**Background**

We run fog and warm-cloud seeding for airports, roads and reservoirs, and build our own equipment. Our stations have no runway. We need an unmanned aircraft that takes off and lands vertically, cruises on a fixed wing and spreads hygroscopic salt powder. We will build 20 a year.

**Goals**

- Carry 18 kg of powder (tapped density 1.4 kg/l): 6 kg loose, released evenly over 12 minutes or longer, and two charges of 6 kg, each released within 3 seconds.
- Cruise at 30 m/s for 3 hours with that load.
- Hover for 3 minutes in each flight.
- If one lift supply fails in the hover, stay level and controllable.
- Carry our cloud droplet sensor, 92 x 160 x 70 mm and 0.55 kg, fed at 28 V.
- Be rigged by two people in 45 minutes.

**Constraints**

- Take-off mass at most 150 kg, the limit of our operating class.
- Span at most 7 m. Taken apart for the van, no item longer than 3 m.
- No permanent set at 2.5 g in flight or in a 2 g landing on mown grass or gravel.
- Fog, rain and corrosive salt dust; skins reach 70 °C in the sun.
- One switch, reached from ahead of the aircraft, stops all propellers and makes the powder charges safe.
- The airframe, without propulsion, batteries and avionics, should cost no more than EUR 30,000 each, with at most EUR 40,000 of tooling in all.
- Our works has machining, sheet metal, welding, joinery, plastics and composites shops. Regular suppliers cast, forge, mould, extrude, heat-treat and coat, and make circuit boards.

The designer's answer:

**What the mass limit leaves**

I set the limit at 140 kg, a weight of 1,373 N. At 130 kg, full powder would leave 2 kg of fuel, about half an hour. The class allows 150 kg, but every extra kilogram falls on the lift motors. The empty budget is 96 kg with laminated shells. My cheaper construction, explained below, adds about 14 kg. That makes 110 kg empty and leaves 30 kg for fuel and powder together.

At an assumed lift-to-drag ratio of 8, cruise takes 1,373 / 8 x 30 = 5.1 kW, or 7.4 kW at the shaft with a 70% propeller. Each lift pack stores 1.25 kWh in 8 kg, so three hours on batteries would need 22 kWh, or about 140 kg. Petrol does it with about 12 kg, which fills 16 of the tank's 18 litres. Cruise therefore gets an engine, and the batteries only hover.

**Eight rotors in four corners**

Four single rotors would be simpler. For the same disc area they need 1,290 mm diameter, and at my rotor stations the rear pair would overlap the wing. One dead motor would also tip the aircraft. I use eight 914 mm rotors in four coaxial pairs, 1,700 mm apart across and 2,000 mm fore and aft. The discs pass about 340 mm ahead of the wing and 170 mm behind it.

One pack feeds the four upper motors, the other the four lower. Either set has a rotor at each corner, with balanced directions of turn. Peak thrust is 8 x 280 = 2,240 N, 1.63 times the weight. One set gives 1,120 N, which holds 114 kg.

I estimate 9.7 to 11.3 N m per motor in hover. The motors are rated at 8 N m and peak at 16 N m, so hover is limited to minutes by heat.

**Booms that carry rotors, tail and powder**

Each boom is a 7075 tube, 80 x 1.2 mm. A front pair at peak bends it by 560 N x 0.911 m = 510 N m at the saddle's face. That gives 88 MPa on a modulus of 5,770 mm³. The large cable hole is in the boom's side, where this bending puts little stress.

The booms leave the pod's rear free for a pusher. A 274 cc flat twin gives 22 N m at 5,800 rpm, which is 13 kW, and its generator supplies the 28 V rail. An inverted-V tail bridges the booms. In plan it gives a tail volume of about 0.7. Two surfaces on each side do the work of elevator and rudder.

**A wing that comes apart at the booms**

The span is 6.0 m and the area 3.0 m², so cruise needs a lift coefficient of 0.83. A one-piece wing wouldn't fit the van. I joint it just outboard of the booms with a 50 x 2.5 mm tube, 400 mm of it inside the main spar. A 12 mm dowel takes the twist.

The main spar is 56 x 2.8 mm. At the pod, each g of lift bends it by 447 N x 1.72 m + 204 N x 0.38 m = 846 N m, or 143 MPa. At 2.5 g that is 357 MPa, against about 500 MPa yield for 7075-T6. The joiner, at the section weakened by its lock hole, sees about 290 MPa.

**Skins without lay-up**

Carbon laminate would save the 14 kg. It would also need laminating moulds and many hours of hand lay-up on every aircraft, which the price aim doesn't bear at 20 a year. I form the wing skins from 1.1 mm ASA over simple tools and bond them to plywood ribs, which sit on aluminium tubes. ASA doesn't soften at 70 °C. But warmed by 50 K, an outer skin outgrows its aluminium spar by 7 mm and can buckle, so it needs joints that slide. Ribs that take bolts or pass load between spars are aluminium plate.

Most flat parts are laser-cut, so a change costs a new file. Tail knees, the wing's fairings and its tips are printed, because their double curves would each need a tool. Tank and hopper are rotationally moulded in HDPE, a cheap tool for a closed vessel. The cowl is formed in PPSU for the heat, with a glass-cloth mat and a stainless shield under the silencers.

**Two ways to release powder**

The loose powder lies in a hopper above a pocketed rotor. Four pockets move about 7.4 cm³ a turn, so 100 rpm gives up to 1 kg a minute, and slower turning gives less. At rest there is always a land between inlet and outlet, so the rotor is also the valve. It is 316 stainless in an anodised housing, because of the salt.

A rotor can't pass 6 kg in 3 seconds. Each fast charge sits in a tube of 122.6 mm bore, holding 4.6 litres. Gas from an igniter drives a piston through 378 mm in about 2 seconds, and the powder pushes off a card seal. If the piston sticks, 8 bar gives a hoop stress of 0.8 x 122.6 / 2.4 = 41 MPa in the 6061 tube. The nose's bond must then hold 9.4 kN and needs a pressure test.

**Control surfaces and their servos**

Ailerons and tail surfaces are split, with a servo on each of the eight. Servo arm and horn are both 28 mm, so the ratio is 1:1. I estimate 1.1 N m of air load at 43 m/s and full throw. There the arm's lever shrinks to 28 x cos 25° = 25.4 mm, so the rod pushes with 43 N. The servos are listed at 5 N m, with a peak of 8 N m, but a case of 40 x 20 x 38 mm probably holds only 1.5 to 2.5 N m for long. That still covers the load.

**Skids and the low propeller**

Three sprung arches of 14 x 2.5 mm steel tube stand on two runners. In an even 2 g landing each foot takes 458 N. With a 303 mm lever to the clamp and a modulus of 223 mm³, that is 622 MPa. If one end arch takes half the landing, it is about 930 MPa. The tube must therefore be 42CrMo4, hardened and tempered as a spring; the model names only the steel.

The 830 mm pusher clears the ground by only 11 mm. Longer legs would add mass, and bending under side loads. Instead, the engine starts and stops in the hover or on a stand, and the starter parks the blades level before landing. A solenoid bolt between the teeth of the starter's ring gear then holds them there.

**Leads, hoses and the stop**

Power runs from the nose through the wing into the booms. Keyed blind-mate connectors part the looms where the structure parts. All fuel hoses but one, in a fire sleeve, stay ahead of the firewall. The stop switch stands on a 20 mm tube ahead of the nose. It has separate poles for both lift contactors, the engine controller and the payload.

**Assembly and service**

Firewall, frames and floor go into the tub first, then feeder, skids, tank, hopper, batteries and engine. The centre wing drops on with four M8 bolts. Booms, outer wings, racks and canisters follow, then tail, dome, cowl and propellers. Before a flight, the igniters should be plugged in last. Servos come out on their hatches. Hinge rods are bonded in for life, so a damaged surface means cutting.

**Check against the brief**

- Powder capacity: met if the powder is tapped down. 6 kg then needs 4.3 litres; each canister holds 4.6 and the hopper about 5. Its poured density has to be measured.
- Steady release: rate met, as 6 kg in 12 minutes takes 48 rpm; even flow to be tested.
- Fast release: about 2 s by the igniter's rating; to be tested.
- Three hours at 30 m/s with 18 kg: not shown. The 12 kg of fuel rests on assumed drag and fuel use, and the 7.4 kW omits the generator; all to be worked out and tested. At 110 + 18 + 12 = 140 kg, the class leaves only 10 kg for added parts, a fuel reserve and errors in my empty mass, which must be weighed.
- Hover for 3 minutes: 28 Ah at 335 A is 5.0 minutes. At up to 1.4 times rated torque, the motors' heating has to be worked out and tested.
- One lift supply lost: missed at full mass. The other set is balanced, but above 114 kg the aircraft sinks. Even below that the set runs near its peak, about 380 A through a 250 A fuse, which lasts only seconds and leaves little thrust for control. Each motor has to draw on both packs through diodes and a fuse of its own, so that all eight keep turning. Fuses, contactors and leads must then carry the whole hover from one pack, 335 A. The diodes' cooling, the sizes of all these parts and the room for them have still to be worked out.
- Sensor: met in size and 28 V feed, under the left wing; the airflow, about 10 mm from the pod, is to be tested.
- Rigging in 45 minutes: to be tested.
- Take-off mass: not shown. 140 kg hangs on an empty mass that has to be summed from the parts and weighed.
- Span: met, 6.0 m. Longest item: met, 2.5 m, an outer wing with its joiner.
- 2.5 g: met in the spars, at 357 of about 500 MPa; fatigue at the joiner's lock hole to be worked out, bonded joints to be tested.
- 2 g landing: missed in ordinary quenched and tempered 42CrMo4, which yields at about 900 MPa against the 930 above. The arches need a harder temper, then a test. Grass and gravel: only with the pusher parked level. Compression and the starter's gears alone could let it creep, so the bolt latches the crank; to be tested.
- Fog and salt: to be tested. Sun: open until the skins can grow. Damp and spilt petrol can reach the plywood frames and ribs. They get a petrol-proof varnish before assembly, cut edges included, but none on the faces to be glued.
- Stop switch: met. On the pod's side the hand would reach about 300 mm in between the front discs. On its arm the button is 145 mm ahead of them. It is also 120 mm ahead of the heated pitot's tip and 60 mm below it.
- Cost: not shown. The EUR 30,000 airframe and the EUR 40,000 of tooling have still to be costed. Formed skins, cut plate and sawn tube serve it.

Other weak spots are mine too. The loom connectors are small and light for eight 100 A contacts. The dome's foam seal is squeezed less at the rear end than along the rim. The upper cowl's edge runs thin at the rear opening. Before release, the connectors' heating must be worked out, and seal and edge thickened.

I haven't yet put the shared packs, the skins' sliding joints or the arches' temper into the model that follows. They hold up its release.

design.py (build123d, millimetres) builds the pieces and their assembly, and ends with product, the parts list, where each made piece names the folder of its shop programs. Its other words: bodies: what moves as one, the first standing still; joins: how the copies of a body hold; joints: a tree, each at 0 in the pose drawn; stops: copies that meet at the end of a range; loops: pins that close a linkage; cables: drawn only; order: each copy with the way it comes from, and how far; show: about six seconds of the product at work; yearly: how many are made in a year; spec: the ratings, loads, sizes and flows of such a product; drives: what moves each axis; tools: tool points with their payload; balances: it walks, flies, swims or balances. Part 1 of 6:

FILE: design.py
"""Twin-boom VTOL seeding aircraft: eight coaxial lift rotors, a pusher, an inverted-V tail and skids."""
import functools
import math

from build123d import *

# The airframe is laid out about the booms' level, y = 0 at the rotor centre; the nose is +y.

STANCE_Z, STANCE_PITCH = 458, 1.5
GLUE, SEAM = 0.15, 0.09  # bond line; what each trimmed edge of a formed shell stands back from its seam
PITCH = {3: 0.5, 4: 0.7, 5: 0.8, 6: 1.0, 8: 1.25}
CLEAR = {3: 3.4, 4: 4.5, 5: 5.5, 6: 6.6, 8: 9.0}
EDGE_BREAK = 0.3  # on cut edges that a hand meets
PLY = 6

# Wing. On a section, s runs forward from the trailing edge and h up from the flat underside.
SKIN = 1.1
WING_Z, TRAILING_Y = 48, -375
ROOT_CHORD, TIP_CHORD = 580, 380
CENTRE_HALF, JOINT_GAP, OUTER_SPAN, TIP_SPAN, DROOP = 910, 2, 1936, 152, 0.5
CHORD_ANGLE, FLAT_FROM = 2.5, 0.12
UPPER_CURVE = [(0, 0), (0, 0.055), (0.13, 0.155), (0.45, 0.14), (0.75, 0.075), (1, 0)]
SPAR_AT, SPAR_D, SPAR_WALL = (375, 37), 56, 2.8
SLEEVE_D, SLEEVE_WALL, SLEEVE_LENGTH = 54, 1.8, 520
JOINER_D, JOINER_WALL, JOINER_LENGTH, WING_LOCK = 50, 2.5, 800, 60
OUTER_SPAR_AT, OUTER_SPAR_D, OUTER_SPAR_WALL = (285, 27), 40, 2
REAR_SPAR_AT, REAR_SPAR_D, REAR_SPAR_WALL = (135, 18), 20, 1
DOWEL_D, DOWEL_NOSE, DOWEL_PLUG = 12, 22, 40
RIB_TAIL, BOLT_RIB, POD_RIB, SHEAR_RIB = 30, 12, 16, 12
BOLT_RIB_S, POD_RIB_S = (110, 540), (110, 470)
SHEAR_WINDOWS, SHEAR_RIM = [(152, 258), (409, 490)], 7
CENTRE_RIB_X = (380, 600)
OUTER_RIB_X = (260, 510, 685, 860, 1035, 1750)
NOSE_STRIP, WEB_AT, WEB_T = (10, 14, 6), 112, 3  # the leading edge strip's radius, height and depth; the web that closes the ailerons' bay
ROOT_RIB_X = CENTRE_HALF + JOINT_GAP + 1 + BOLT_RIB / 2
PLUG_AT, PLUG_SIZE = (222, 28), (46, 26)
LOOM_X, LOOM_HOLE, LOOM_H, LOOM_WINDOW = 152, 34, 38, 38
LOOM_SIZE, LOOM_CORNER, LOOM_SOCKET, LOOM_PLUG, LOOM_NOSE, JACK_SCREW_Y = (30, 60), 4, 20, 14, (25, 42, 10), 25  # the connectors between pod, wing and booms
WING_BOLT_X, WING_BOLT_Y, WING_BOLT_SEAT = 146, (60, -190), (57, 37)
BOLT_SLEEVE, LARGE_WASHER, SMALL_WASHER = (14, 2.5), (24, 8.4, 2), (9, 4.3, 0.8)  # M8 bolts clamp a sleeve where they pass plywood or skin
FILLER_Y, FILLER_D, FILLER_TOP = -305, 44, 128
TIP_ROWS = [(0, 1, 1), (30, 0.985, 0.985), (60, 0.94, 0.94), (90, 0.85, 0.84), (115, 0.73, 0.68), (135, 0.56, 0.48), (147, 0.38, 0.28), (TIP_SPAN, 0.22, 0.14)]
TIP_ROOM = [(-1, 1, 1, 0.86), (30, 0.98, 0.97, 0.84), (60, 0.92, 0.92, 0.8), (90, 0.81, 0.78, 0.76), (107, 0.72, 0.56, 0.74), (120, 0.64, 0.28, 0.73), (129, 0.58, 0.04, 0.73)]  # the last share is how far aft it reaches
TIP_CENTRE, TIP_WALL, TIP_SOCKET = (170, 22), 3, 24

# Control surfaces. Each has its frame on the hinge, in the plane of its horn.
HINGE_ROD, BUSH_D, BUSH_LENGTH, BUSH_FLANGE, BUSH_LIP, END_GAP = 4, 7, 10, 11, 1, 2  # the flanges leave a surface room to grow in the sun
AILERON_X, AILERON_SPAN, AILERON_HORN, AILERON_HINGE, AILERON_NOSE, AILERON_CUT = 1212, 352, 48, (95, 14.3), 14.5, 103
RUDDER_SPAN, RUDDER_CHORD, RUDDER_NOSE = 379, 90, 10
AILERON_THROW, RUDDER_THROW = 20, 25
AILERON_POSE = {"Right": (15, -4), "Left": (0, 7)}
RUDDER_POSE = {"Right": (-14, -14), "Left": (-5, -14)}  # lower, upper
SURFACE_WALL, SURFACE_REACH, TRIM_RADIUS = 1, 0.99, 3.5
HORN, HORN_T, HORN_TAB, HORN_SLOT = 28, 3, (-38, -10), (3.4, 29)
PUSHROD, BALL_WIDTH, LINK_REACH, LINK_LENGTH = 105, 7, 10, 20
SERVO_CASE, SERVO_OFFSET, SERVO_EARS, SERVO_SEAT = (38, 40, 20), 10, 26, -16
SERVO_HATCH, SERVO_SCREWS, SERVO_OPENING, SERVO_BRACKET = (97, 88, 1.2), (40, 38.5), (91, 65), 5
COVER_X, COVER_Y, COVER_WIDTH, COVER_DEPTH, COVER_WALL = 4, (-30, 33), 32, 21, 1.2

# Booms and lift rotors
BOOM_X, BOOM_D, BOOM_WALL, BOOM_ENDS = 850, 80, 1.2, (-1090, 1090)
MOTOR_Y, MOTOR_D, MOTOR_BOLTS, MOTOR_HEIGHT = 1000, 133, 60, 46
ROTOR_D, ROTOR_HUB, ROTOR_BOLTS, ROTOR_PILOT, ROTOR_WASHER = 914, (50, 16), 28, 10, (42, 3)
ROTOR_ROWS = [(14, 34, 0, 13), (60, 44, 16, 11), (140, 76, 20, 8), (230, 72, 14, 6), (330, 54, 10, 4), (410, 36, 8, 2.6), (ROTOR_D / 2, 12, 7, 1.4)]
ROTOR_POSE = {"Right": ((0, 0), (92, 72)), "Left": ((0, 25), (101, -15))}
SPLIT, CLAMP_SIZE, CLAMP_BOLT_X, CLAMP_Y = 0.5, (112, 47, 16), 48, 62
SADDLE_WASHER = (12, 6.4, 1.6)  # it lies in a hole of the skin, so that the bolts clamp metal only
SADDLE_SIZE, SADDLE_BOLTS, SADDLE_Y, RACK_SCREW = (116, WING_Z + SKIN - SADDLE_WASHER[2], 28), (49, 8), (75, -185), (34, 38)
PIN_D, PIN_LENGTH = 6, 10
PLATE_T, CONTROLLER_Y, CONTROLLER_SIZE, CONTROLLER_EARS = 4, -145, (56, 120, 24), 34
LEAD_HOLE_Y, LEAD_HOLE, GROMMET_LENGTH = 748, 12, 7
ADAPTER_D, ADAPTER_COLLAR, ADAPTER_SPIGOT, ADAPTER_SEAT, ADAPTER_SOCKET = 92, 14, 30, 5, 60
TAIL_TUBE_D, TAIL_TUBE_WALL, FOOT_D = 45, 1.2, 52
TAPER, TAPER_D, TAPER_END, SPIGOT_PLUG, SPIGOT_BORES, SPIGOT_STEP, SPIGOT_CHAMFER = 6, 44, 2, 50, (27, 32, 38), 42, 0.8  # each tail tube ends in a 1 : 6 taper
DRAW_SCREW, DRAW_SEAT, DRAW_OFFSET = 30, 6, 0.4  # cone points bear on the front flanks of their seats, and draw the taper home
TAIL_PLUG, TAIL_PLUG_NOSE, TAIL_SOCKET_FLANGE = 20, (18, 10), (48, 3)

# Racks and canisters
RING_AT, RING_D, RING_BORE, RING_HOLES, RING_CIRCLE = (83, -128), 208, 126, 24, 168
RAIL_D, RAIL_ANGLES = 9, (-30, -120)
CANISTER_D, CANISTER_WALL, CANISTER_LENGTH, CANISTER_FLANGE, CANISTER_BOLTS = 125, 1.2, 450, 146, 137
NOZZLE_D, NOZZLE_BORE, CAP_T, CAP_SPIGOT = 128, 116, 4, 12
NOSE_DEPTH, NOSE_SKIRT, NOSE_FLAT, NOSE_WALL, NOZZLE_SEAL = 45, 14, 10, 1, 0.3
PISTON_D, PISTON_LENGTH, PISTON_HEAD, PISTON_BORES, PISTON_STEP, BLEED_D = 121.8, 46, 4, (112, 117), 12, 1.5
PISTON_RING, PISTON_GROOVE = (116, 3.5), (116.6, 4.6)  # O-ring's bore and cord, squeezed 14%; groove's diameter and width
IGNITER_SIZE, IGNITER_STUD, IGNITER_HOLE, IGNITER_PLUG = (30, 58), 18, 8.2, (12, 22, 6)  # the plug's diameter, length and thread
ROD_D, ROD_LENGTH, ROD_BASE, ROD_SCREW_Z, ROD_SPLAY = 14, 185, (24, 16, 36), -204, 3

# Tail. Along a panel, stations count from the boom's axis.
TAIL_Y, TAIL_SLOPE, TAIL_RISE, TAIL_CHORD, TAIL_HINGE, TAIL_SKIN_CHORD = -2000, 34, 482, 300, 210, 204
TAIL_HALF, TAIL_FLAT, TAIL_BEND = 15, (66, 160), 80
PANEL_START, TAIL_SOCKET, KNEE_BOLT = 38, 36, 10
TAIL_SPARS = ((58, 20, 1), (186, 12, 1))  # from the leading edge, diameter, wall
TAIL_CABLE_AT, TAIL_CABLE_HOLE, ANTENNA_LEAD_AT, TAIL_TUBE_END, FOOT_LENGTH = 162, 13, 128, 205, 312

# Pod. Rows: y, half width, depth below the rim (or height above it), corner.
RIM_Z, DRAFT, TUB_WALL, DOME_WALL, COWL_WALL = WING_Z, 2, 1.9, 1.6, 1.3
FRONT_FAIRING_WALL, REAR_FAIRING_WALL, FAIRING_LAND = 6, 4, 1.2  # the land is the rim's height on the wing
FIREWALL_Y, NOSE_Y, NOSE_LENGTH, DOME_Y = -410, 640, 690, 214
TUB_ROWS = [(FIREWALL_Y, 146, 172, 24), (-190, 168, 172, 50), (200, 178, 172, 62), (450, 178, 172, 62), (NOSE_Y, 178, 206, 78)]
DOME_ROWS = [(DOME_Y, 178, 134), (360, 178, 138), (NOSE_Y, 178, 120)]
DOME_SKIRT, DOME_FULL, HATCH_GAP, DOME_GAP, FAIRING_FOOT = 16, (0.18, 0.42), 0.7, 3, 82
FRONT_FAIRING_ROWS = [(DOME_Y - DOME_GAP, 178, 134), (160, 174, 129), (100, 160, 118), (40, 134, 103), (-10, 100, 88)]
COWL_TOP, COWL_CORNER = 63, (74, 50)
FAIRING_GAP = 1  # the rear fairing comes off with the wing, and stands clear of the pod
REAR_FAIRING_ROWS = [(FIREWALL_Y + HATCH_GAP, 146, COWL_TOP), (-385, 146, COWL_TOP), (-340, 135, 60), (-290, 108, 53), (-235, 62, 43)]
COWL_ROWS = {1: [(-670, 132, 120), (-560, 142, 122), (-411, 148, 123)], -1: [(-670, 132, 112), (-560, 142, 112), (-411, 148, 112)]}  # about the engine's axis
COWL_ROUND, COWL_SHOULDER, COWL_OPENING = {1: (0.5, 0.41), -1: (0.17, 0.21)}, (45, 65), 172
SCOOP, SCOOP_END, PLUG_OPENING = (175, 55, 20), (-600, 90, 100), 44  # the scoops stand 15 clear of the fins
DOME_SCREW_Y, COWL_SCREW_X, LUG = (260, 600, 1020), 64, (14, 14, 20)
COWL_LUG, COWL_LUG_SCREW, COWL_LUG_BOLT = (30, 5, 14), 15, 22  # the angle's leg, wall and length
COWL_LINK, COWL_LINK_Y, COWL_LINK_SCREW, HEAT_MAT, HEAT_MAT_Y = (20, 14, 6), -582, 5.5, (222, 160, 2), -544
HEAT_SHIELD, SHIELD_BEND, SHIELD_BOLT_X, SHIELD_BOLT_Y = (250, 60, 0.4), 16, 60, (-566, -480)
MAT_OUTLET, SHIELD_OUTLETS = 34, (32, 44)  # round the exhausts the shield covers the mat; round the open cooling outlets the mat covers the shield's edge
RIM_SEAL, DOME_SEAL = 1, 4  # foam, squeezed by 30 and 25%
BELLY_Z = RIM_Z - TUB_ROWS[0][2]
PAD_SIZE = (180, 56, 8)
DRAIN_D, DRAIN_AHEAD = 6, 4  # the tank bay's drain lies at its lowest point, just ahead of the firewall
KEEL_X, FRAME_Y, FIREWALL_T, FOIL_T, TAB = 126, 950, 8, 0.3, 50
FLOOR_TABS, BULKHEAD_Y, CHEEK_Y, FORMER_Y = (-330, -170, 20, 160, 370, 600, 820), (203, 414), (215, 385), 1220  # the hopper's slope rests on the second bulkhead
KEEL_WINDOWS = [(-314, 120), (-65, 150), (305, 120), (535, 186), (790, 230)]
BRACKET_SIZE, BRACKET_LEG, BRACKET_SCREWS = (28, 44, 44), (8, 16), (13, -32)
ENGINE_LOOM_X, ENGINE_LOOM_Z, FIREWALL_LEADS = 137.5, (-14, -22), [(112, -14), (112, -30), (-112, -14)]  # starter, generator, engine loom

# Inside the pod
ROTO_WALL, STRAP = 3, (25, 1.5)
TANK_HALF, TANK_Y, TANK_TOP, TANK_CORNER, TANK_OUTLET, TANK_STRAP_Y = 120, (-358, 195), 44, 28, (85, -76), (-245, 95)
HOPPER_HALF, HOPPER_Y, HOPPER_Z, HOPPER_CORNER, HOPPER_FILLER, HOPPER_STRAP_Y = 118, (214, 424), (50, 130), 30, (300, 56, 156), 378
FEEDER_Y, FEEDER_SIZE, FEEDER_AXIS, FEEDER_BORE, FEEDER_BOLTS, FEEDER_FEET = 262, (60, 60, 68), 28, 40, 23, (12, 24)
THROAT, NECK_D, NECK_SEAT, NECK_DEPTH, CHUTE_D, CHUTE_SEAT, CHUTE_LENGTH = 30, 40, 46, 12, 34, 4, 25
NECK_SEAL, VIBRATOR_Y, VIBRATOR_SIZE, VIBRATOR_EARS = 4, 350, (30, 40, 24), [(-22, 0), (22, 0)]
FEEDER_CAP, FEEDER_BEARING, POCKET_D, POCKET_DEPTH, POCKETS, SET_SCREW_X = 10, (12, 28, 8), 18, 6, 4, 23
FEEDER_SPIGOT, FEEDER_OPENING, FEEDER_PILOT, FEEDER_LEAD_IN = (FEEDER_BORE - 0.04, 2), 22, 1.5, 0.5
PACK_SIZE, PACK_X, PACK_Y, PACK_STRAP_Y = (106, 272, 140), 55, 808, (730, 890)
PACK_PLUG, PACK_PLUG_Z, BATTERY_SIZE, BATTERY_Z = (22, 22, 44), 3, (140, 60, 48), -5
BAR_SIZE, BAR_Y, BAR_SCREW_X, TERMINAL_X, BUS_PLATE = (150, 12, 6), (452, 474, 496, 518), 45, 66, (230, 184, 10)
LEAD_LUG, FEED_LUG, LUG_HEIGHT, LUG_SPLAY = (7, 1.2, 13), (10, 2.4, 16), 16, 18  # barrel, tongue, reach
BUS_Y, FUSE_AT, FUSE_SCREWS, FUSE_HEIGHT, CONTACTOR_AT, CONTACTOR_EARS = 532, (30, 578), 12, 22, (88, 578), 31
FUSE_STUD, CONTACTOR_STUD = (27, 30), (13, 56)  # from the middle, height
BAR_COVER, BAR_COVER_SCREW, BAR_COVER_BOSS, BOOT = (172, 26, 1.6), (58, 538), (12, 18), (15, 8, 13)  # the cover's width, height and wall; a boot's diameter, grip and height
TRAY_Y, TRAY_HALF, TRAY_T, DAMPER_AT, DAMPER_H, STANDOFF = (436, 636), 106, 2, (142, 88), 12, 8
POWER_BOARD, POWER_BOARD_AT, PAYLOAD_BOARD, PAYLOAD_BOARD_AT, BOARD_T, BOARD_INSET = (200, 74), (0, 597), (80, 54), (-62, 527), 1.6, 5
PITOT_Z, ALTIMETER_SIZE, ALTIMETER_Z = 26, (60, 48, 18), -40
SWITCH_ARM, SWITCH_ARM_Z = (20, 1.5, 380), -36  # diameter, wall, length: the hand on the stop switch stays ahead of the front rotors
PUMP_Z, PUMP_SIZE, PUMP_EARS, VALVE_Z, VALVE_SIZE, VALVE_EARS, BARB = 76, (44, 32, 18), 22, 15, (24, 36, 20), 17, (6, 8)

# Engine and pusher
ENGINE_Z, ISOLATORS, ISOLATOR, MOUNT_T, ENGINE_BOLTS = -12, (46, 66), (30, 20), 6, 32
CYLINDER_Y, THROTTLE_AT, SILENCER_AT = -96, (-96, 66), (90, -70)
CYLINDER_HEAD, CYLINDER_STAGGER, TAILPIPE = 150, 8, 52
STARTER_D, STARTER_SPAN, STARTER_REACH, STARTER_ANGLE = 44, (142, 228), 90, 45
LATCH_D, LATCH_SPAN, LATCH_REACH, LATCH_BOLT = 24, (184, 224), 82, (6, 5)  # the bolt, drawn back, stands 3 clear of the ring gear
PUSHER_DOWEL = (5, 8)  # it sets the blades level where the crank is parked
PUSHER_Y, PUSHER_D, PUSHER_HUB, PUSHER_BOLTS, PUSHER_PILOT, CRUSH_PLATE = -750, 830, (80, 30), 48, 16, (66, 5)
PUSHER_ROWS = [(10, 74, 0, 27), (45, 68, 8, 26), (95, 58, 28, 20), (170, 72, 27, 14), (260, 69, 19, 10), (350, 58, 14, 7), (398, 48, 12, 4.5), (PUSHER_D / 2, 26, 12, 2.5)]

# Skids, measured on the ground
TRACK, ARCH_D, ARCH_TOP, ARCH_RADIUS, ARCH_Y, ARCH_FOOT = 750, 14, 313, 282, (-362, -75, 330), 6
ARCH_WALL, ARCH_SAG = 2.5, 2.7  # wall; degrees that the aircraft's weight opens each bend
RUNNER_D, RUNNER_WALL, RUNNER_Y = 22, 2, (-620, 490)
GEAR_CLAMP, GEAR_CLAMP_X, GEAR_BOLT_Y, GEAR_CAP = (44, 20), 62, 14, 14

OUTER_X = CENTRE_HALF + JOINT_GAP
SERVO_BAY = AILERON_HORN + END_GAP
MID_HINGE_X = AILERON_X + AILERON_SPAN + 2 * END_GAP + PLY / 2
PANEL_LENGTH = 2 * RUDDER_SPAN + 4 * END_GAP + 3 * PLY
PANEL_END = PANEL_START + PANEL_LENGTH
HORN_STATIONS = [PANEL_START + PLY + END_GAP + RUDDER_SPAN / 2, PANEL_END - PLY - END_GAP - RUDDER_SPAN / 2]
AILERON_HORNS = [MID_HINGE_X + k * (PLY / 2 + END_GAP + AILERON_HORN) for k in (-1, 1)]
TAIL_CORNER_X = BOOM_X - TAIL_RISE / math.tan(math.radians(TAIL_SLOPE))
BEND_REACH = TAIL_BEND * math.tan(math.radians(TAIL_SLOPE / 2))
KNEE_LEG = TAIL_RISE / math.sin(math.radians(TAIL_SLOPE)) - BEND_REACH - PANEL_END
TOP_HALF = TAIL_CORNER_X - BEND_REACH - KNEE_LEG
TAIL_JOINT_Y = BOOM_ENDS[0]
SPIGOT_SHOULDER = ADAPTER_SOCKET + (TAIL_TUBE_D - TAPER_D) * TAPER
TAIL_TUBE_Y = TAIL_JOINT_Y - SPIGOT_SHOULDER
TAIL_TUBE_LENGTH = TAIL_TUBE_Y - TAIL_Y + TAIL_TUBE_END
CONE_LENGTH = TAIL_JOINT_Y - ADAPTER_COLLAR - TAIL_Y - 1
SPAR_FOOT = -TAIL_TUBE_D / 2 - 1
FLOOR_Z = BELLY_Z + TUB_WALL + PAD_SIZE[2] + PLY
DECK_Z = RIM_Z - PLY
FRAME_START = FIREWALL_Y + FIREWALL_T
MOUNT_Y = FIREWALL_Y - FOIL_T - ISOLATOR[1] - MOUNT_T
TRAY_Z = RIM_Z + DAMPER_H
RAIL_LENGTH = SADDLE_Y[0] - SADDLE_Y[1] + SADDLE_SIZE[2]
LOOM_Y = TRAILING_Y + POD_RIB_S[1] + GLUE + LOOM_SIZE[1] / 2
BOOM_LOOM_X = BOOM_X - SADDLE_BOLTS[0] - BOLT_RIB / 2 - GLUE - LOOM_SIZE[0] / 2
PISTON_STROKE = CANISTER_LENGTH - NOSE_SKIRT - PISTON_LENGTH - CAP_SPIGOT

UP, DOWN = (Align.CENTER, Align.CENTER, Align.MIN), (Align.CENTER, Align.CENTER, Align.MAX)
CUT = Mode.SUBTRACT


def sin(a):
    return math.sin(math.radians(a))


def cos(a):
    return math.cos(math.radians(a))


def tan(a):
    return math.tan(math.radians(a))


def ring(d, count, start=0):
    return [(d / 2 * cos(start + 360 * k / count), d / 2 * sin(start + 360 * k / count)) for k in range(count)]


def corners(x, y):
    return [(-x, -y), (x, -y), (x, y), (-x, y)]


def drilled(at, along, d, depth, **more):
    return dict(at=list(at), along=list(along), d=d, depth=depth, **more)


def tapped(at, along, size, depth):
    return drilled(at, along, round(size - PITCH[size] + 0.01, 1), depth + 3 * PITCH[size], tap=size, tap_depth=depth)


def bore(holes):
    """Cuts drilled, reamed, countersunk and tapped holes from the part in hand."""
    for h in holes:
        with Locations(Plane(tuple(h["at"]), z_dir=tuple(h["along"]))):
            Cylinder(h.get("ream", h["d"]) / 2, h["depth"], align=UP, mode=CUT)
            if "tap" in h:
                Cylinder(h["tap"] / 2, h["tap_depth"], align=UP, mode=CUT)
            if "countersink" in h:
                Cone(h["countersink"] / 2, 0, h["countersink"] / 2, align=UP, mode=CUT)


def turned(*profile):
    """A solid of revolution about z, from (radius, z) corners."""
    return Solid.revolve(Face(Wire.make_polygon([(r, 0, z) for r, z in profile])), 360, Axis.Z)


def closed(*edges):
    """A wire through edges that run the same way round; straight lines bridge the gaps between them."""
    out = []
    for edge, after in zip(edges, edges[1:] + edges[:1]):
        out.append(edge)
        if (edge @ 1 - after @ 0).length > 1e-4:
            out.append(Edge.make_line(edge @ 1, after @ 0))
    return Wire(out)


def bezier(poles, t):
    poles = [Vector(*p) for p in poles]
    while len(poles) > 2:
        poles = [a + (b - a) * t for a, b in zip(poles, poles[1:])]
    return poles[0] + (poles[1] - poles[0]) * t, (poles[1] - poles[0]).normalized()


def beside(poles, out, steps, end=1.0):
    """Points at a distance to the left of a Bezier curve, or of a line."""
    return [p + Vector(-d.Y, d.X) * out for p, d in (bezier(poles, end * k / steps) for k in range(steps + 1))]


def strokes(runs, move=lambda p: p, back=False):
    """An edge for each run of points: a line through two, a spline through more."""
    runs = [[move(p) for p in (run[::-1] if back else run)] for run in (runs[::-1] if back else runs)]
    return [Edge.make_line(*r) if len(r) == 2 else Edge.make_spline(r, parameters=[k / (len(r) - 1) for k in range(len(r))]) for r in runs]


# Wing sections

def chord_at(x):
    return ROOT_CHORD + (TIP_CHORD - ROOT_CHORD) * x / OUTER_SPAN


def foil(chord, side, out=0.0, end=1.0):
    """The upper (1) or lower (-1) side of the wing from nose to tail, about its chord line: the skin's inner face, moved out."""
    if side > 0:
        return [beside([(chord * (1 - u), chord * v) for u, v in UPPER_CURVE], -out, 20, end)]
    flat = [(chord * u, -chord * u * tan(CHORD_ANGLE)) for u in (0.96, 1 - FLAT_FROM)]
    return [beside([(chord, 0), (chord, -0.028 * chord), *flat], out, 10), beside([flat[1], (0, 0)], out, 1, end)]


def level(p):
    """From the chord line's frame to (s, h)."""
    return p.rotate(Axis.Z, CHORD_ANGLE)


def foil_height(chord, s):
    top = [level(p) for p in beside([(chord * (1 - u), chord * v) for u, v in UPPER_CURVE], 0, 100)]
    a, b = next((a, b) for a, b in zip(top, top[1:]) if b.X <= s <= a.X)
    return a.Y + (b.Y - a.Y) * (s - a.X) / (b.X - a.X)


def rib_face(chord, start=RIB_TAIL, end=None, under=GLUE):
    """What fits inside the skins, between two stations."""
    face = Face(closed(*strokes(foil(chord, 1, -GLUE, 0.97), level), *strokes(foil(chord, -1, -under, 0.97), level, True)))
    return face.intersect(Face(Wire.make_polygon([(start, -9), (end or chord + 9, -9), (end or chord + 9, 99), (start, 99)]))).faces()[0]


def strip_centre(chord):
    """The centre of the leading edge strip's round."""
    return level(Vector(chord - GLUE - NOSE_STRIP[0], 0))


def rib_nose(chord):
    """Where a rib ends, behind the leading edge strip."""
    return strip_centre(chord).X + NOSE_STRIP[0] - NOSE_STRIP[2] - GLUE


def rib_windows(chord, spans, rim):
    """Lightening windows that leave a rim under the skins."""
    faces = [Face(Wire.make_polygon([(a, rim), (b, rim), (b, foil_height(chord, b) - rim), (a, foil_height(chord, a) - rim)])) for a, b in spans]
    return [f.fillet_2d(7, f.vertices()) for f in faces]


def skin_loft(side, stations):
    """A wing skin between (x, chord) stations."""
    wires = []
    for x, chord in stations:
        move = lambda p: Vector(x, p.X, p.Y)
        wires.append(closed(*strokes(foil(chord, side), move), *strokes(foil(chord, side, SKIN), move, True)))
    return Solid.make_loft(wires, ruled=True).split(Plane((0, 0, side * SEAM), z_dir=(0, 0, side)))


def on_skin(x, y, side):
    """Where an upright line through (x, y) of the airframe meets the centre wing's skin, in the skin's frame."""
    s = y - TRAILING_Y
    return x, s * cos(CHORD_ANGLE) + (foil_height(ROOT_CHORD, s) + SKIN / 2 if side > 0 else -SKIN / 2) * sin(CHORD_ANGLE)


def tail_foil(out=0.0, end=TAIL_SKIN_CHORD):
    """Half of the tail's section from nose to tail: the skin's inner face, moved out."""
    (front, rear), t, knee = TAIL_FLAT, TAIL_HALF, (-TAIL_SKIN_CHORD, 10.3)
    runs = [beside([(0, 0), (0, 8), (-26, t), (-front, t)], -out, 10), beside([(-front, t), (-rear, t)], -out, 1)]
    runs.append(beside([(-rear, t), (-rear - 16, t), (knee[0] + 16, 12), knee], -out, 6))
    if end > TAIL_SKIN_CHORD:
        runs.append([runs[-1][-1], Vector(-end, out + 10.3 * (TAIL_CHORD - end) / (TAIL_CHORD - TAIL_SKIN_CHORD))])
    return runs


def tail_face(out, end=TAIL_SKIN_CHORD):
    runs = tail_foil(out, end)
    return Face(closed(*strokes(runs), *strokes(runs, lambda p: Vector(p.X, -p.Y), True)))


# Pod sections

def eased(rows, y):
    """Sizes at y, on curves through the rows that never overshoot and end level."""
    k = max([0] + [i for i, r in enumerate(rows[:-1]) if r[0] <= y])
    rates = [[(v - u) / (b[0] - a[0]) for u, v in zip(a[1:], b[1:])] for a, b in zip(rows, rows[1:])]
    slopes = [rates[0], *([2 * p * q / (p + q) if p * q > 0 else 0 for p, q in zip(a, b)] for a, b in zip(rates, rates[1:])), [0] * len(rates[0])]
    step = rows[k + 1][0] - rows[k][0]
    t = (y - rows[k][0]) / step
    return [(1 + 2 * t) * (1 - t) ** 2 * a + t * (1 - t) ** 2 * step * p + t * t * (3 - 2 * t) * b + t * t * (t - 1) * step * q
            for a, b, p, q in zip(rows[k][1:], rows[k + 1][1:], slopes[k], slopes[k + 1])]


def pod_row(rows, y, wall=0.0):
    """Sizes at y, less a wall; ahead of NOSE_Y they close on an ellipse."""
    taper = math.sqrt(1 - (max(y - NOSE_Y, 0) / (NOSE_LENGTH - wall)) ** 2)
    return [(v - wall) * taper for v in eased(rows, min(y, NOSE_Y))]


def hull(y, w, h, a, b, up, past=0.0, full=(0.55, 0.55)):
    """Edges of a section above (1) or below (-1) the rim: half width w, height h, corners a wide and b high."""
    lean = tan(DRAFT)
    knee = w - lean * (h - b)
    right = [[(w + lean * past, -past), (knee, h - b)], [(knee, h - b), (knee - lean * full[0] * b, h - b + full[0] * b), (knee - a + full[1] * a, h), (knee - a, h)]]
    runs = [*right, [(knee - a, h), (a - knee, h)], *([(-x, z) for x, z in run[::-1]] for run in right[::-1])]
    runs = [[Vector(up * x, y, RIM_Z + up * z) for x, z in run] for run in runs]
    return [Edge.make_line(*r) if len(r) == 2 else Edge.make_bezier(*r) for r in runs]


def tub_section(y, wall=0.0, past=0.0):
    w, h, r = pod_row(TUB_ROWS, y, wall)
    return hull(y, w, h, r, r, -1, past)


def ogive(y, w, h, past=0.0):
    return hull(y, w, h, 0.93 * w, h * (1 - DOME_SKIRT / DOME_ROWS[0][2]), 1, past, DOME_FULL)


def dome_section(y, wall=0.0, past=0.0):
    return ogive(y, *pod_row(DOME_ROWS, y, wall), past)


def crown(y, w, h, wall=0.0, past=0.0):
    """The pod's back, over the firewall."""
    return hull(y, w - wall, h - wall, COWL_CORNER[0] * w / TUB_ROWS[0][1] - wall, COWL_CORNER[1] * h / COWL_TOP - wall, 1, past)


def pod_body(section, start, wall=0.0, past=0.0, beyond=0.0):
    """The tub's or the dome's body, from start to the nose."""
    count = round((NOSE_Y - start) / 58)
    stations = [start - beyond + (NOSE_Y - start + beyond) * k / count for k in range(count)]
    stations += [NOSE_Y + (NOSE_LENGTH - wall) * sin(a) for a in range(0, 90, 5)]
    return Solid.make_loft([closed(*section(y, wall, past)) for y in stations])


def flat(edges, y):
    """A section of the pod as a face in the drawing plane: x across, y up."""
    return Face(closed(*edges)).moved(Rot(-90, 0, 0) * Pos(0, -y, 0))


def pod_side(rows, y, z):
    """The outer face of the pod's right side near the rim: a place with z out of the skin."""
    w = lambda y: pod_row(rows, y)[0]
    return Location(Plane((w(y) - abs(z - RIM_Z) * tan(DRAFT), y, z), x_dir=(0, 0, 1), z_dir=(1, (w(y - 1) - w(y + 1)) / 2, 0)))


# ---------------------------------------------------------------- Wing

BOLT_RIB_X = [BOOM_X - SADDLE_BOLTS[0], BOOM_X + SADDLE_BOLTS[0]]
SADDLE_BOLT_Y = [y + k * SADDLE_BOLTS[1] for y in SADDLE_Y for k in (-1, 1)]
SPAR_Y = TRAILING_Y + SPAR_AT[0]
STUB_AT, SENSOR_AT, SENSOR_SIZE = (570, 60), (-224, -180), (92, 160, 70)
SENSOR_EARS = corners(30, SENSOR_SIZE[1] / 2 + 6)
SENSOR_SCREWS = [(SENSOR_AT[0] + x, SENSOR_AT[1] + y) for x, y in SENSOR_EARS]
LOCK_HEAD = 11.2  # the lock screws' heads pass the skins
SKIN_HOLES = {  # centre wing, by side: diameter, places
    1: [(16, [on_skin(k * WING_BOLT_X, y, 1) for k in (-1, 1) for y in WING_BOLT_Y]), (FILLER_D + 4, [on_skin(0, FILLER_Y, 1)])],
    -1: [(SADDLE_WASHER[0] + 1, [on_skin(k * x, y, -1) for k in (-1, 1) for x in BOLT_RIB_X for y in SADDLE_BOLT_Y]), (7, [on_skin(*spot, -1) for spot in SENSOR_SCREWS]),
         (LOCK_HEAD, [on_skin(k * BOLT_RIB_X[1], SPAR_Y, -1) for k in (-1, 1)]),
         (BOLT_SLEEVE[0] + 1, [on_skin(k * WING_BOLT_X, y, -1) for k in (-1, 1) for y in WING_BOLT_Y]),
         (10, [on_skin(*STUB_AT, -1), on_skin(*SENSOR_AT, -1)]), (FILLER_D + 4, [on_skin(0, FILLER_Y, -1)])]}
LOCK_HOLE = (LOCK_HEAD, [on_skin(ROOT_RIB_X - OUTER_X, SPAR_Y, -1)])
SERVO_WINDOWS = [(x, (AILERON_HINGE[0] + PUSHROD - SERVO_OFFSET) * cos(CHORD_ANGLE)) for x in AILERON_HORNS]


def servo_windows(spots):
    with BuildSketch() as windows:
        with Locations(*spots):
            RectangleRounded(SERVO_HATCH[0] + 1, SERVO_HATCH[1] + 1, TRIM_RADIUS + 0.5)
    return windows.sketch


def loom_openings(spots, play):
    with BuildSketch() as openings:
        with Locations(*spots):
            RectangleRounded(LOOM_SIZE[0] + 2 * play, LOOM_SIZE[1] + 2 * play, LOOM_CORNER + play)
    return openings.sketch


def centre_openings():
    """The lower skin's openings for the loom's plugs and sockets."""
    return loom_openings([on_skin(k * x, LOOM_Y, -1) for k in (-1, 1) for x in (LOOM_X, BOOM_LOOM_X)], 2 * GLUE)


def outer_openings(side):
    """The ailerons' bay; underneath also the servos' windows and the lock screw's hole."""
    with BuildSketch() as openings:
        with Locations((AILERON_X, AILERON_CUT)):
            RectangleRounded(OUTER_SPAN - AILERON_X + 20, AILERON_CUT + 20, TRIM_RADIUS, align=(Align.MIN, Align.MAX))
        if side < 0:
            add(servo_windows(SERVO_WINDOWS))
            with Locations(*LOCK_HOLE[1]):
                Circle(LOCK_HOLE[0] / 2)
    return openings.sketch


def centre_skin(side):
    with BuildPart() as skin:
        add(skin_loft(side, [(-CENTRE_HALF, ROOT_CHORD), (CENTRE_HALF, ROOT_CHORD)]))
        for d, spots in SKIN_HOLES[side]:
            with Locations(*spots):
                Hole(d / 2, ROOT_CHORD)
        if side < 0:
            extrude(centre_openings(), amount=100, both=True, mode=CUT)
    return skin.part


def make_centre_upper_skin():
    return centre_skin(1)


def make_centre_lower_skin():
    return centre_skin(-1)


@functools.cache
def outer_skin(side):
    with BuildPart() as skin:
        add(skin_loft(side, [(0, ROOT_CHORD), (OUTER_SPAN, TIP_CHORD)]))
        extrude(outer_openings(side), amount=100, both=True, mode=CUT)
    return skin.part


def make_right_upper_skin():
    return outer_skin(1)


def make_right_lower_skin():
    return outer_skin(-1)


def make_left_upper_skin():
    return mirror(outer_skin(1), Plane.YZ)


def make_left_lower_skin():
    return mirror(outer_skin(-1), Plane.YZ)


def tip_section(x, along, across, out=SKIN, end=1.0):
    middle = Vector(*TIP_CENTRE)
    move = lambda p: Vector(x, middle.X + (level(p) - middle).X * along, middle.Y + (level(p) - middle).Y * across)
    under = 1 - (1 - bezier(UPPER_CURVE, end)[0].X) / (1 - FLAT_FROM)  # both sides end at one station
    return closed(*strokes(foil(TIP_CHORD, 1, out, end), move), *strokes(foil(TIP_CHORD, -1, out, under), move, True))


@functools.cache
def make_right_wing_tip():
    """A sandwich shell. The spar ends in its web, in a socket with a pointed ceiling."""
    r = OUTER_SPAR_D / 2 + GLUE
    with BuildPart() as room:
        add(Solid.make_loft([tip_section(*row, -TIP_WALL, reach) for *row, reach in TIP_ROOM]))
        with Locations((0, *OUTER_SPAR_AT)):
            Box(2 * (TIP_SOCKET + r + TIP_WALL), 2 * (r + TIP_WALL), TIP_SPAN, mode=CUT)
    with BuildPart() as tip:
        add(Solid.make_loft([tip_section(*row) for row in TIP_ROWS]))
        add(room.part, mode=CUT)
        with Locations(Plane((0, *OUTER_SPAR_AT), z_dir=(1, 0, 0))):
            add(turned((0, 0), (r, 0), (r, TIP_SOCKET), (0, TIP_SOCKET + r)), mode=CUT)
    return tip.part


def make_left_wing_tip():
    return mirror(make_right_wing_tip(), Plane.YZ)


def tube(d, wall, length, holes=()):
    """A tube along z from 0; without a wall, a rod."""
    with BuildPart() as piece:
        with BuildSketch():
            Circle(d / 2)
            if wall:
                Circle(d / 2 - wall, mode=CUT)
        extrude(amount=length)
        bore(holes)
    return piece.part


def lock_holes(d, stations):
    return [drilled((0, -d / 2, z), (0, 1, 0), CLEAR[6], 8) for z in stations]


JOINER_X = (BOLT_RIB_X[1] + ROOT_RIB_X - JOINER_LENGTH) / 2
LOCK_TIP = SPAR_AT[1] + math.sqrt((JOINER_D / 2 - JOINER_WALL) ** 2 - 2.6 ** 2)
PANEL_SPAR = PANEL_END + TAIL_SOCKET - 1 - SPAR_FOOT
TONGUE = round(2 * (TOP_HALF + TAIL_SOCKET - 1))
TUBES = {  # diameter, wall, length, holes
    "Main spar": (SPAR_D, SPAR_WALL, 2 * CENTRE_HALF, lock_holes(SPAR_D, [CENTRE_HALF + k * BOLT_RIB_X[1] for k in (-1, 1)])),
    "Centre rear spar": (REAR_SPAR_D, REAR_SPAR_WALL, 2 * CENTRE_HALF - 4, []),
    "Wing joiner": (JOINER_D, JOINER_WALL, JOINER_LENGTH, lock_holes(JOINER_D, [BOLT_RIB_X[1] - JOINER_X, ROOT_RIB_X - JOINER_X])),
    "Joiner sleeve": (SLEEVE_D, SLEEVE_WALL, SLEEVE_LENGTH, lock_holes(SLEEVE_D, [ROOT_RIB_X - OUTER_X])),
    "Outer spar": (OUTER_SPAR_D, OUTER_SPAR_WALL, OUTER_SPAN + TIP_SOCKET - 4, []),
    "Outer rear spar": (REAR_SPAR_D, REAR_SPAR_WALL, OUTER_SPAN - BOLT_RIB - 3, []),
    "Aileron rod": (HINGE_ROD, 0, OUTER_SPAN + PLY - AILERON_X - 1, []),
    "Ruddervator rod": (HINGE_ROD, 0, PANEL_LENGTH - 1, []),
    "Tail front spar": (*TAIL_SPARS[0][1:], PANEL_SPAR, [drilled((-TAIL_SPARS[0][1] / 2, 0, PANEL_END + KNEE_BOLT - SPAR_FOOT), (1, 0, 0), CLEAR[4], TAIL_SPARS[0][1] + 4)]),
    "Tail rear spar": (*TAIL_SPARS[1][1:], PANEL_SPAR, []),
    "Front tongue": (*TAIL_SPARS[0][1:], TONGUE,
                     [drilled((0, -TAIL_SPARS[0][1] / 2, TONGUE / 2 + k * (TOP_HALF + KNEE_BOLT)), (0, 1, 0), CLEAR[4], TAIL_SPARS[0][1] + 4) for k in (-1, 1)]),
    "Rear tongue": (*TAIL_SPARS[1][1:], TONGUE, []),
    "Tail tube": (TAIL_TUBE_D, TAIL_TUBE_WALL, TAIL_TUBE_LENGTH,
                  [drilled((-TAIL_TUBE_D / 2, 0, TAIL_TUBE_LENGTH - TAIL_TUBE_END + c), (1, 0, 0), d + 0.25, TAIL_TUBE_D + 8) for c, d, _ in TAIL_SPARS]
                  + [drilled((-TAIL_TUBE_D / 2, 0, TAIL_TUBE_LENGTH - TAIL_TUBE_END + TAIL_CABLE_AT), (1, 0, 0), LEAD_HOLE, 12)]),
    "Wing sleeve": (*BOLT_SLEEVE, PLY + SKIN, []),
    "Firewall sleeve": (*BOLT_SLEEVE, FIREWALL_T, []),
    "Rack rail": (RAIL_D, 0, RAIL_LENGTH, [tapped((0, 0, 0), (0, 0, 1), 5, 12), tapped((0, 0, RAIL_LENGTH), (0, 0, -1), 5, 12)]),
    "Chute": (CHUTE_D, 2, CHUTE_LENGTH, []),
    "Switch arm": (*SWITCH_ARM, []),
    "Runner": (RUNNER_D, RUNNER_WALL, RUNNER_Y[1] - RUNNER_Y[0],
               [h for y in ARCH_Y for h in (drilled((0, -RUNNER_D / 2, y - RUNNER_Y[0]), (0, 1, 0), ARCH_D + 0.25, 12), drilled((-RUNNER_D / 2, 0, y - RUNNER_Y[0]), (1, 0, 0), 4.2, RUNNER_D + 4))]),
}


def make_tube(name):
    return tube(*TUBES[name])


STRIP_ENDS = [Vector(x, *tuple(strip_centre(chord_at(x)))[:2]) for x in (2, OUTER_SPAN - 2)]
STRIPS = {"Centre nose strip": 2 * CENTRE_HALF - 4, "Outer nose strip": round((STRIP_ENDS[1] - STRIP_ENDS[0]).length)}
WEBS = {"Inner aileron web": (AILERON_X + GLUE, MID_HINGE_X - PLY / 2 - GLUE), "Outer aileron web": (MID_HINGE_X + PLY / 2 + GLUE, OUTER_SPAN - PLY - GLUE)}


def make_nose_strip(name):
    """A moulding behind the leading edge, on which both skins are bonded."""
    radius, height, depth = NOSE_STRIP
    with BuildPart() as strip:
        with BuildSketch():
            Circle(radius)
            with Locations((radius - depth, 0)):
                Rectangle(2 * depth, height, align=(Align.MIN, Align.CENTER), mode=Mode.INTERSECT)
        extrude(amount=STRIPS[name])
    return strip.part


def make_aileron_web(name):
    """It joins the skins ahead of an aileron, from hinge rib to hinge rib."""
    ends = WEBS[name]
    with BuildPart() as web:
        with BuildSketch():
            Polygon(*[(x, GLUE) for x in ends], *[(x, foil_height(chord_at(x), WEB_AT) - GLUE) for x in ends[::-1]], align=None)
        extrude(amount=WEB_T / 2, both=True)
    return web.part


DOWEL_FITS = (DOWEL_D - 0.04, REAR_SPAR_D - 2 * REAR_SPAR_WALL - 2 * GLUE)


def make_wing_dowel():
    with BuildPart() as dowel:
        Cylinder(DOWEL_FITS[0] / 2, DOWEL_NOSE, align=UP)
        Cylinder(DOWEL_FITS[1] / 2, DOWEL_PLUG, align=DOWN)
        chamfer([dowel.edges().filter_by(GeomType.CIRCLE).sort_by(Axis.Z)[k] for k in (0, -1)], 1)
    return dowel.part


def spar_holes(*spars):
    for at, d in spars:
        with Locations(at):
            Circle(d / 2 + GLUE, mode=CUT)


def make_centre_rib():
    with BuildPart() as rib:
        with BuildSketch():
            add(rib_face(ROOT_CHORD, end=rib_nose(ROOT_CHORD)))
            spar_holes((SPAR_AT, SPAR_D), (REAR_SPAR_AT, REAR_SPAR_D))
            add(rib_windows(ROOT_CHORD, [(160, 245), (257, 335), (415, 464)], 10), mode=CUT)
            with Locations((LOOM_Y - TRAILING_Y, LOOM_H)):
                RectangleRounded(LOOM_WINDOW, LOOM_WINDOW, 8, mode=CUT)
        extrude(amount=PLY / 2, both=True)
    return rib.part


POD_RIB_HOLES = [drilled((y - TRAILING_Y, seat, 0), (0, -1, 0), CLEAR[8], seat + 4) for y, seat in zip(WING_BOLT_Y, WING_BOLT_SEAT)]
BOOM_RIB_HOLES = [tapped((y - TRAILING_Y, 0, 0), (0, 1, 0), 6, 16) for y in SADDLE_BOLT_Y]
LOCK_THREAD = [tapped((SPAR_AT[0], 0, 0), (0, 1, 0), 6, 14)]
DOWEL_HOLE = [drilled((*REAR_SPAR_AT, BOLT_RIB / 2), (0, 0, -1), DOWEL_D - 0.3, BOLT_RIB + 6, ream=DOWEL_D)]


def make_pod_rib():
    with BuildPart() as rib:
        with BuildSketch():
            add(rib_face(ROOT_CHORD, *POD_RIB_S, under=0))
            spar_holes((SPAR_AT, SPAR_D), (REAR_SPAR_AT, REAR_SPAR_D))
            add(rib_windows(ROOT_CHORD, [(203, 265), (272, 339)], 7), mode=CUT)
            with Locations(*[tuple(h["at"][:2]) for h in POD_RIB_HOLES]):
                RectangleRounded(24, 40, 4.5, align=(Align.CENTER, Align.MIN), mode=CUT)
        extrude(amount=POD_RIB / 2, both=True)
        bore(POD_RIB_HOLES)
    return rib.part


def plug_window():
    with Locations(PLUG_AT):
        RectangleRounded(PLUG_SIZE[0] + 2 * GLUE, PLUG_SIZE[1] + 2 * GLUE, 6 + GLUE, mode=CUT)


def make_sensor_mount():
    """It lies on the lower skin from rib to rib."""
    ends = (-CENTRE_RIB_X[0] + PLY / 2 + GLUE, -WING_BOLT_X - POD_RIB / 2 - GLUE)
    with BuildPart() as mount:
        with BuildSketch():
            with Locations((sum(ends) / 2, SENSOR_AT[1])):
                Rectangle(ends[1] - ends[0], SENSOR_SIZE[1] + 36)
                RectangleRounded(ends[1] - ends[0] - 30, SENSOR_SIZE[1] - 16, 16, mode=CUT)
        extrude(amount=PLY / 2, both=True)
        bore(pilot_holes(SENSOR_SCREWS))
    return mount.part


def make_boom_rib():
    with BuildPart() as rib:
        with BuildSketch():
            add(rib_face(ROOT_CHORD, *BOLT_RIB_S, under=0))
            spar_holes((SPAR_AT, SPAR_D), (REAR_SPAR_AT, REAR_SPAR_D))
            add(rib_windows(ROOT_CHORD, [(254, 338), (475, 533)], 7), mode=CUT)
            with Locations((172, 32)):
                RectangleRounded(38, 19, 8, mode=CUT)
            with Locations((439, 49)):
                RectangleRounded(58, 46, 8, mode=CUT)
            plug_window()
        extrude(amount=BOLT_RIB / 2, both=True)
        bore(BOOM_RIB_HOLES + LOCK_THREAD)
    return rib.part


def make_root_rib():
    chord = chord_at(3 * BOLT_RIB)
    with BuildPart() as rib:
        with BuildSketch():
            add(rib_face(chord, *BOLT_RIB_S, under=0))
            spar_holes((SPAR_AT, SLEEVE_D), (OUTER_SPAR_AT, OUTER_SPAR_D))
            add(rib_windows(chord, [(151, 191), (313, 340), (410, 470), (477, 533)], 7), mode=CUT)
            plug_window()
        extrude(amount=BOLT_RIB / 2, both=True)
        bore(LOCK_THREAD + DOWEL_HOLE)
    return rib.part


def rod_hole(at):
    return [drilled((*at, PLY / 2), (0, 0, -1), HINGE_ROD + 0.1, PLY + 2)]


def pilot_holes(spots, thickness=PLY):
    return [drilled((*at, thickness / 2), (0, 0, -1), 2.2, thickness + 2) for at in spots]

def outer_rib(x, start=RIB_TAIL, hinge=False, thickness=PLY, windows=None, rim=9):
    chord = chord_at(x + thickness / 2)
    sleeve = x < SLEEVE_LENGTH
    with BuildPart() as rib:
        with BuildSketch():
            add(rib_face(chord, start, rib_nose(chord)))
            if hinge and start > RIB_TAIL:
                with Locations(AILERON_HINGE):
                    Circle(AILERON_NOSE - 2)
            spar_holes((OUTER_SPAR_AT, OUTER_SPAR_D), (REAR_SPAR_AT, REAR_SPAR_D))
            if sleeve:
                spar_holes(((SPAR_AT[0], SPAR_AT[1] + x * tan(DROOP)), SLEEVE_D))
            nose = (414 if sleeve else 317, chord - 45)
            add(rib_windows(chord, windows or ([(158, 252), nose] if nose[1] - nose[0] > 24 else [(158, 252)]), rim), mode=CUT)
        extrude(amount=thickness / 2, both=True)
        bore(rod_hole(AILERON_HINGE) * hinge)
    return rib.part


OUTER_RIBS = {"Outer rib A": (OUTER_RIB_X[0],), "Outer rib B": (OUTER_RIB_X[2],), "Outer rib C": (OUTER_RIB_X[3],), "Outer rib D": (OUTER_RIB_X[4],),
              "Shear rib": (OUTER_RIB_X[1], BOLT_RIB_S[0], False, SHEAR_RIB, SHEAR_WINDOWS, SHEAR_RIM),  # aluminium: it hands the spar's load to the sleeve
              "Servo rib": (AILERON_HORNS[0] - SERVO_BAY - PLY / 2, WEB_AT + WEB_T + GLUE),
              "Aileron bay rib": (OUTER_RIB_X[5], WEB_AT + WEB_T + GLUE),
              "Inner hinge rib": (AILERON_X - PLY / 2, RIB_TAIL, True),
              "Middle hinge rib": (MID_HINGE_X, AILERON_HINGE[0], True),
              "Tip rib": (OUTER_SPAN - PLY / 2, RIB_TAIL, True)}


def make_outer_rib(name):
    return outer_rib(*OUTER_RIBS[name])


# ---------------------------------------------------------------- Control surfaces

def wedge(nose, tail, inset, reach):
    """A round nose on the hinge and two flats toward the trailing edge, as edges from the lower flat's end to the upper one's."""
    tail = Vector(*tail)
    aft, spread = tail.normalized(), math.degrees(math.acos((nose - SURFACE_WALL) / tail.length))
    normals = [aft.rotate(Axis.Z, k * spread) for k in (1, -1)]
    touch = [n * (nose - inset) for n in normals]
    ends = [p + (tail + n * (SURFACE_WALL - inset) - p) * reach for p, n in zip(touch, normals)]
    return [Edge.make_line(ends[0], touch[0]), Edge.make_three_point_arc(touch[0], -aft * (nose - inset), touch[1]), Edge.make_line(touch[1], ends[1])]


def surface_flat(nose, tail):
    """The plane of a surface's underside, with y forward from the trailing edge, and the middle of the horn's slot on it."""
    lower = Plane.YZ * wedge(nose, tail, 0, SURFACE_REACH)[0]
    plane = Plane(lower @ 0, x_dir=(1, 0, 0), z_dir=Vector(1, 0, 0).cross(lower % 0))
    return plane, (sum(HORN_TAB) / 2 - plane.origin.Y) / plane.y_dir.Y


def surface(nose, tail, start, end):
    """A surface's skin, folded round its nose and bonded at the trailing edge; the horn's slot is at x = 0."""
    plane, slot = surface_flat(nose, tail)
    with BuildPart() as skin:
        with BuildSketch(Plane.YZ.offset(start)):
            add(Face(closed(*wedge(nose, tail, 0, SURFACE_REACH), *[edge.reversed() for edge in wedge(nose, tail, SURFACE_WALL, SURFACE_REACH)[::-1]])))
        extrude(amount=end - start)
        with BuildSketch(plane):
            with Locations((0, slot)):
                Rectangle(*HORN_SLOT)
        extrude(amount=SURFACE_WALL, mode=CUT)
    return skin.part


def surface_rib(nose, tail):
    with BuildPart() as rib:
        with BuildSketch():
            add(Face(closed(*wedge(nose, tail, SURFACE_WALL + GLUE, 0.8))))
            spar_holes(((0, 0), BUSH_D))
        extrude(amount=PLY / 2, both=True)
    return rib.part


AILERON_TAIL = (-AILERON_HINGE[0], -AILERON_HINGE[1])
SURFACES = {"Aileron A": (AILERON_NOSE, AILERON_TAIL, AILERON_HORN - AILERON_SPAN, AILERON_HORN),  # right inner and left outer
            "Aileron B": (AILERON_NOSE, AILERON_TAIL, -AILERON_HORN, AILERON_SPAN - AILERON_HORN),
            "Ruddervator": (RUDDER_NOSE, (-RUDDER_CHORD, 0), -RUDDER_SPAN / 2, RUDDER_SPAN / 2)}


def make_surface(name):
    return surface(*SURFACES[name])


def make_aileron_rib():
    return surface_rib(*SURFACES["Aileron A"][:2])


def make_ruddervator_rib():
    return surface_rib(*SURFACES["Ruddervator"][:2])


def make_hinge_bush():
    with BuildPart() as bush:
        Cylinder(BUSH_FLANGE / 2, BUSH_LIP, align=UP)
        Cylinder(BUSH_D / 2, BUSH_LENGTH - 1, align=DOWN)
        chamfer(bush.edges().filter_by(GeomType.CIRCLE).sort_by(Axis.Z)[0], 0.4)
        Hole(HINGE_ROD / 2 + 0.05)
    return bush.part


HORN_HOLE = [tapped((0, -HORN, HORN_T / 2), (0, 0, -1), 3, HORN_T + 2)]


def make_horn():
    with BuildPart() as horn:
        with BuildSketch():
            Polygon((HORN_TAB[0], 1), (HORN_TAB[0], -17), (-3, -HORN - 4), (3, -HORN + 4), (HORN_TAB[1], -17), (HORN_TAB[1], 1), align=None)
            with Locations((0, -HORN)):
                Circle(5)
        extrude(amount=HORN_T / 2, both=True)
        bore(HORN_HOLE)
    return horn.part


SERVO_FRAME_HOLES = pilot_holes(corners(*SERVO_SCREWS))
SERVO_BRACKETS = {"Aileron bracket": AILERON_HINGE[1] - GLUE, "Ruddervator bracket": TAIL_HALF - GLUE}  # the servo's axis over its hatch
SERVO_THREADS = [tapped((k * SERVO_EARS, 0, SERVO_BRACKET / 2), (0, 0, -1), 3, SERVO_BRACKET + 2) for k in (-1, 1)]


def make_servo_frame():
    with BuildPart() as frame:
        with BuildSketch():
            Rectangle(2 * (SERVO_BAY - GLUE), SERVO_HATCH[1] + 8)
            RectangleRounded(*SERVO_OPENING, 3, mode=CUT)
        extrude(amount=PLY / 2, both=True)
        bore(SERVO_FRAME_HOLES)
    return frame.part


def make_servo_hatch():
    """The servo comes out of the wing or tail on it."""
    with BuildPart() as hatch:
        with BuildSketch():
            RectangleRounded(*SERVO_HATCH[:2], TRIM_RADIUS)
            with Locations((COVER_X, SERVO_OFFSET)):
                RectangleRounded(17, 38, 4, mode=CUT)
            with Locations(*corners(*SERVO_SCREWS)):
                Circle(CLEAR[3] / 2, mode=CUT)
        extrude(amount=SERVO_HATCH[2] / 2, both=True)
    return hatch.part


def make_servo_bracket(name):
    with BuildPart() as bracket:
        with BuildSketch():
            with Locations((0, -SERVO_BRACKETS[name])):
                Rectangle(2 * SERVO_EARS + 10, SERVO_BRACKETS[name] + 6, align=(Align.CENTER, Align.MIN))
            Rectangle(SERVO_CASE[1] + 0.6, SERVO_CASE[2] + 0.6, mode=CUT)
        extrude(amount=SERVO_BRACKET / 2, both=True)
        bore(SERVO_THREADS)
    return bracket.part


def make_servo_cover():
    """A blister over the servo's arm, open at the rear for the pushrod."""
    rear, front = COVER_Y
    with BuildPart() as cover:
        with BuildSketch() as flange:
            with Locations((0, rear)):
                Rectangle(COVER_WIDTH, front - rear, align=(Align.CENTER, Align.MIN))
            fillet(flange.vertices().group_by(Axis.Y)[-1], 4)
        extrude(amount=1)
        for wall, mode in ((0, Mode.ADD), (COVER_WALL, CUT)):
            toe, high = front - 1 - wall / sin(45), COVER_DEPTH - wall
            with BuildSketch(Plane.YZ) as side:
                Polygon((rear, 0), (toe, 0), (toe - high, high), (rear, high), align=None)
                fillet(side.vertices().sort_by_distance((toe - high, high))[0], 12 - wall)
            extrude(amount=11 - wall, both=True, mode=mode)
    return cover.part


# ---------------------------------------------------------------- Booms

CLAMP_STATIONS = [y + k * CLAMP_Y for y in (MOTOR_Y, -MOTOR_Y) for k in (-1, 1)]
PIN_STATIONS = [SADDLE_Y[1], MOTOR_Y - CLAMP_Y, CLAMP_Y - MOTOR_Y]
# The loom enters on the inboard side, where the rotors' thrust doesn't bend the wall; the left boom is the right one rolled over.
BOOM_PORTS = {(-1, 0, 0): [LOOM_Y], (0, 0, 1): [-LEAD_HOLE_Y, LEAD_HOLE_Y], (0, 0, -1): [-LEAD_HOLE_Y, LEAD_HOLE_Y]}
BOOM_HOLES = ([drilled(Vector(way) * BOOM_D / 2 + (0, y, 0), -Vector(way), LOOM_HOLE, 12) for way, stations in BOOM_PORTS.items() for y in stations]
              + [drilled((0, y, up * BOOM_D / 2), (0, 0, -up), PIN_D + 0.1, 6) for y in PIN_STATIONS for up in (-1, 1)])


def make_boom():
    with BuildPart() as boom:
        with BuildSketch(Plane.XZ.offset(-BOOM_ENDS[1])):
            Circle(BOOM_D / 2)
            Circle(BOOM_D / 2 - BOOM_WALL, mode=CUT)
        extrude(amount=BOOM_ENDS[1] - BOOM_ENDS[0])
        chamfer(boom.edges().filter_by(GeomType.CIRCLE).group_by(SortBy.RADIUS)[-1], EDGE_BREAK)
        bore(BOOM_HOLES)
    return boom.part


def pin_hole(height):
    return drilled((0, height, 0), (0, -1, 0), PIN_D - 0.3, height - BOOM_D / 2 + 5, ream=PIN_D - 0.02)


CLAMP_HOLES = [drilled((k * CLAMP_BOLT_X, CLAMP_SIZE[1], 0), (0, -1, 0), CLEAR[5], CLAMP_SIZE[1] + 3) for k in (-1, 1)] + [pin_hole(CLAMP_SIZE[1])]
SADDLE_HOLES = [drilled((x, SADDLE_SIZE[1], z), (0, -1, 0), CLEAR[6], SADDLE_SIZE[1] + 3) for x, z in corners(*SADDLE_BOLTS)] + [pin_hole(SADDLE_SIZE[1])]
SADDLE_THREADS = [tapped((k * RACK_SCREW[0], RACK_SCREW[1], SADDLE_SIZE[2] / 2), (0, 0, -1), 5, 14) for k in (-1, 1)]
CLAMP_WINDOWS = [drilled((k * 34, 37, CLAMP_SIZE[2] / 2), (0, 0, -1), 14, CLAMP_SIZE[2]) for k in (-1, 1)]


def half_clamp(size, holes):
    with BuildPart() as half:
        with BuildSketch() as outline:
            with Locations((0, SPLIT)):
                Rectangle(size[0], size[1] - SPLIT, align=(Align.CENTER, Align.MIN))
            chamfer(outline.vertices(), 1.5)
            Circle(BOOM_D / 2, mode=CUT)
        extrude(amount=size[2] / 2, both=True)
        bore(holes)
    return half.part


def make_motor_clamp():
    return half_clamp(CLAMP_SIZE, CLAMP_HOLES + CLAMP_WINDOWS)


def make_saddle():
    return half_clamp(SADDLE_SIZE, SADDLE_HOLES + SADDLE_THREADS)


MOTOR_PLATE_HOLES = [tapped((k * CONTROLLER_EARS, CONTROLLER_Y, PLATE_T / 2), (0, 0, -1), 4, PLATE_T + 2) for k in (-1, 1)]
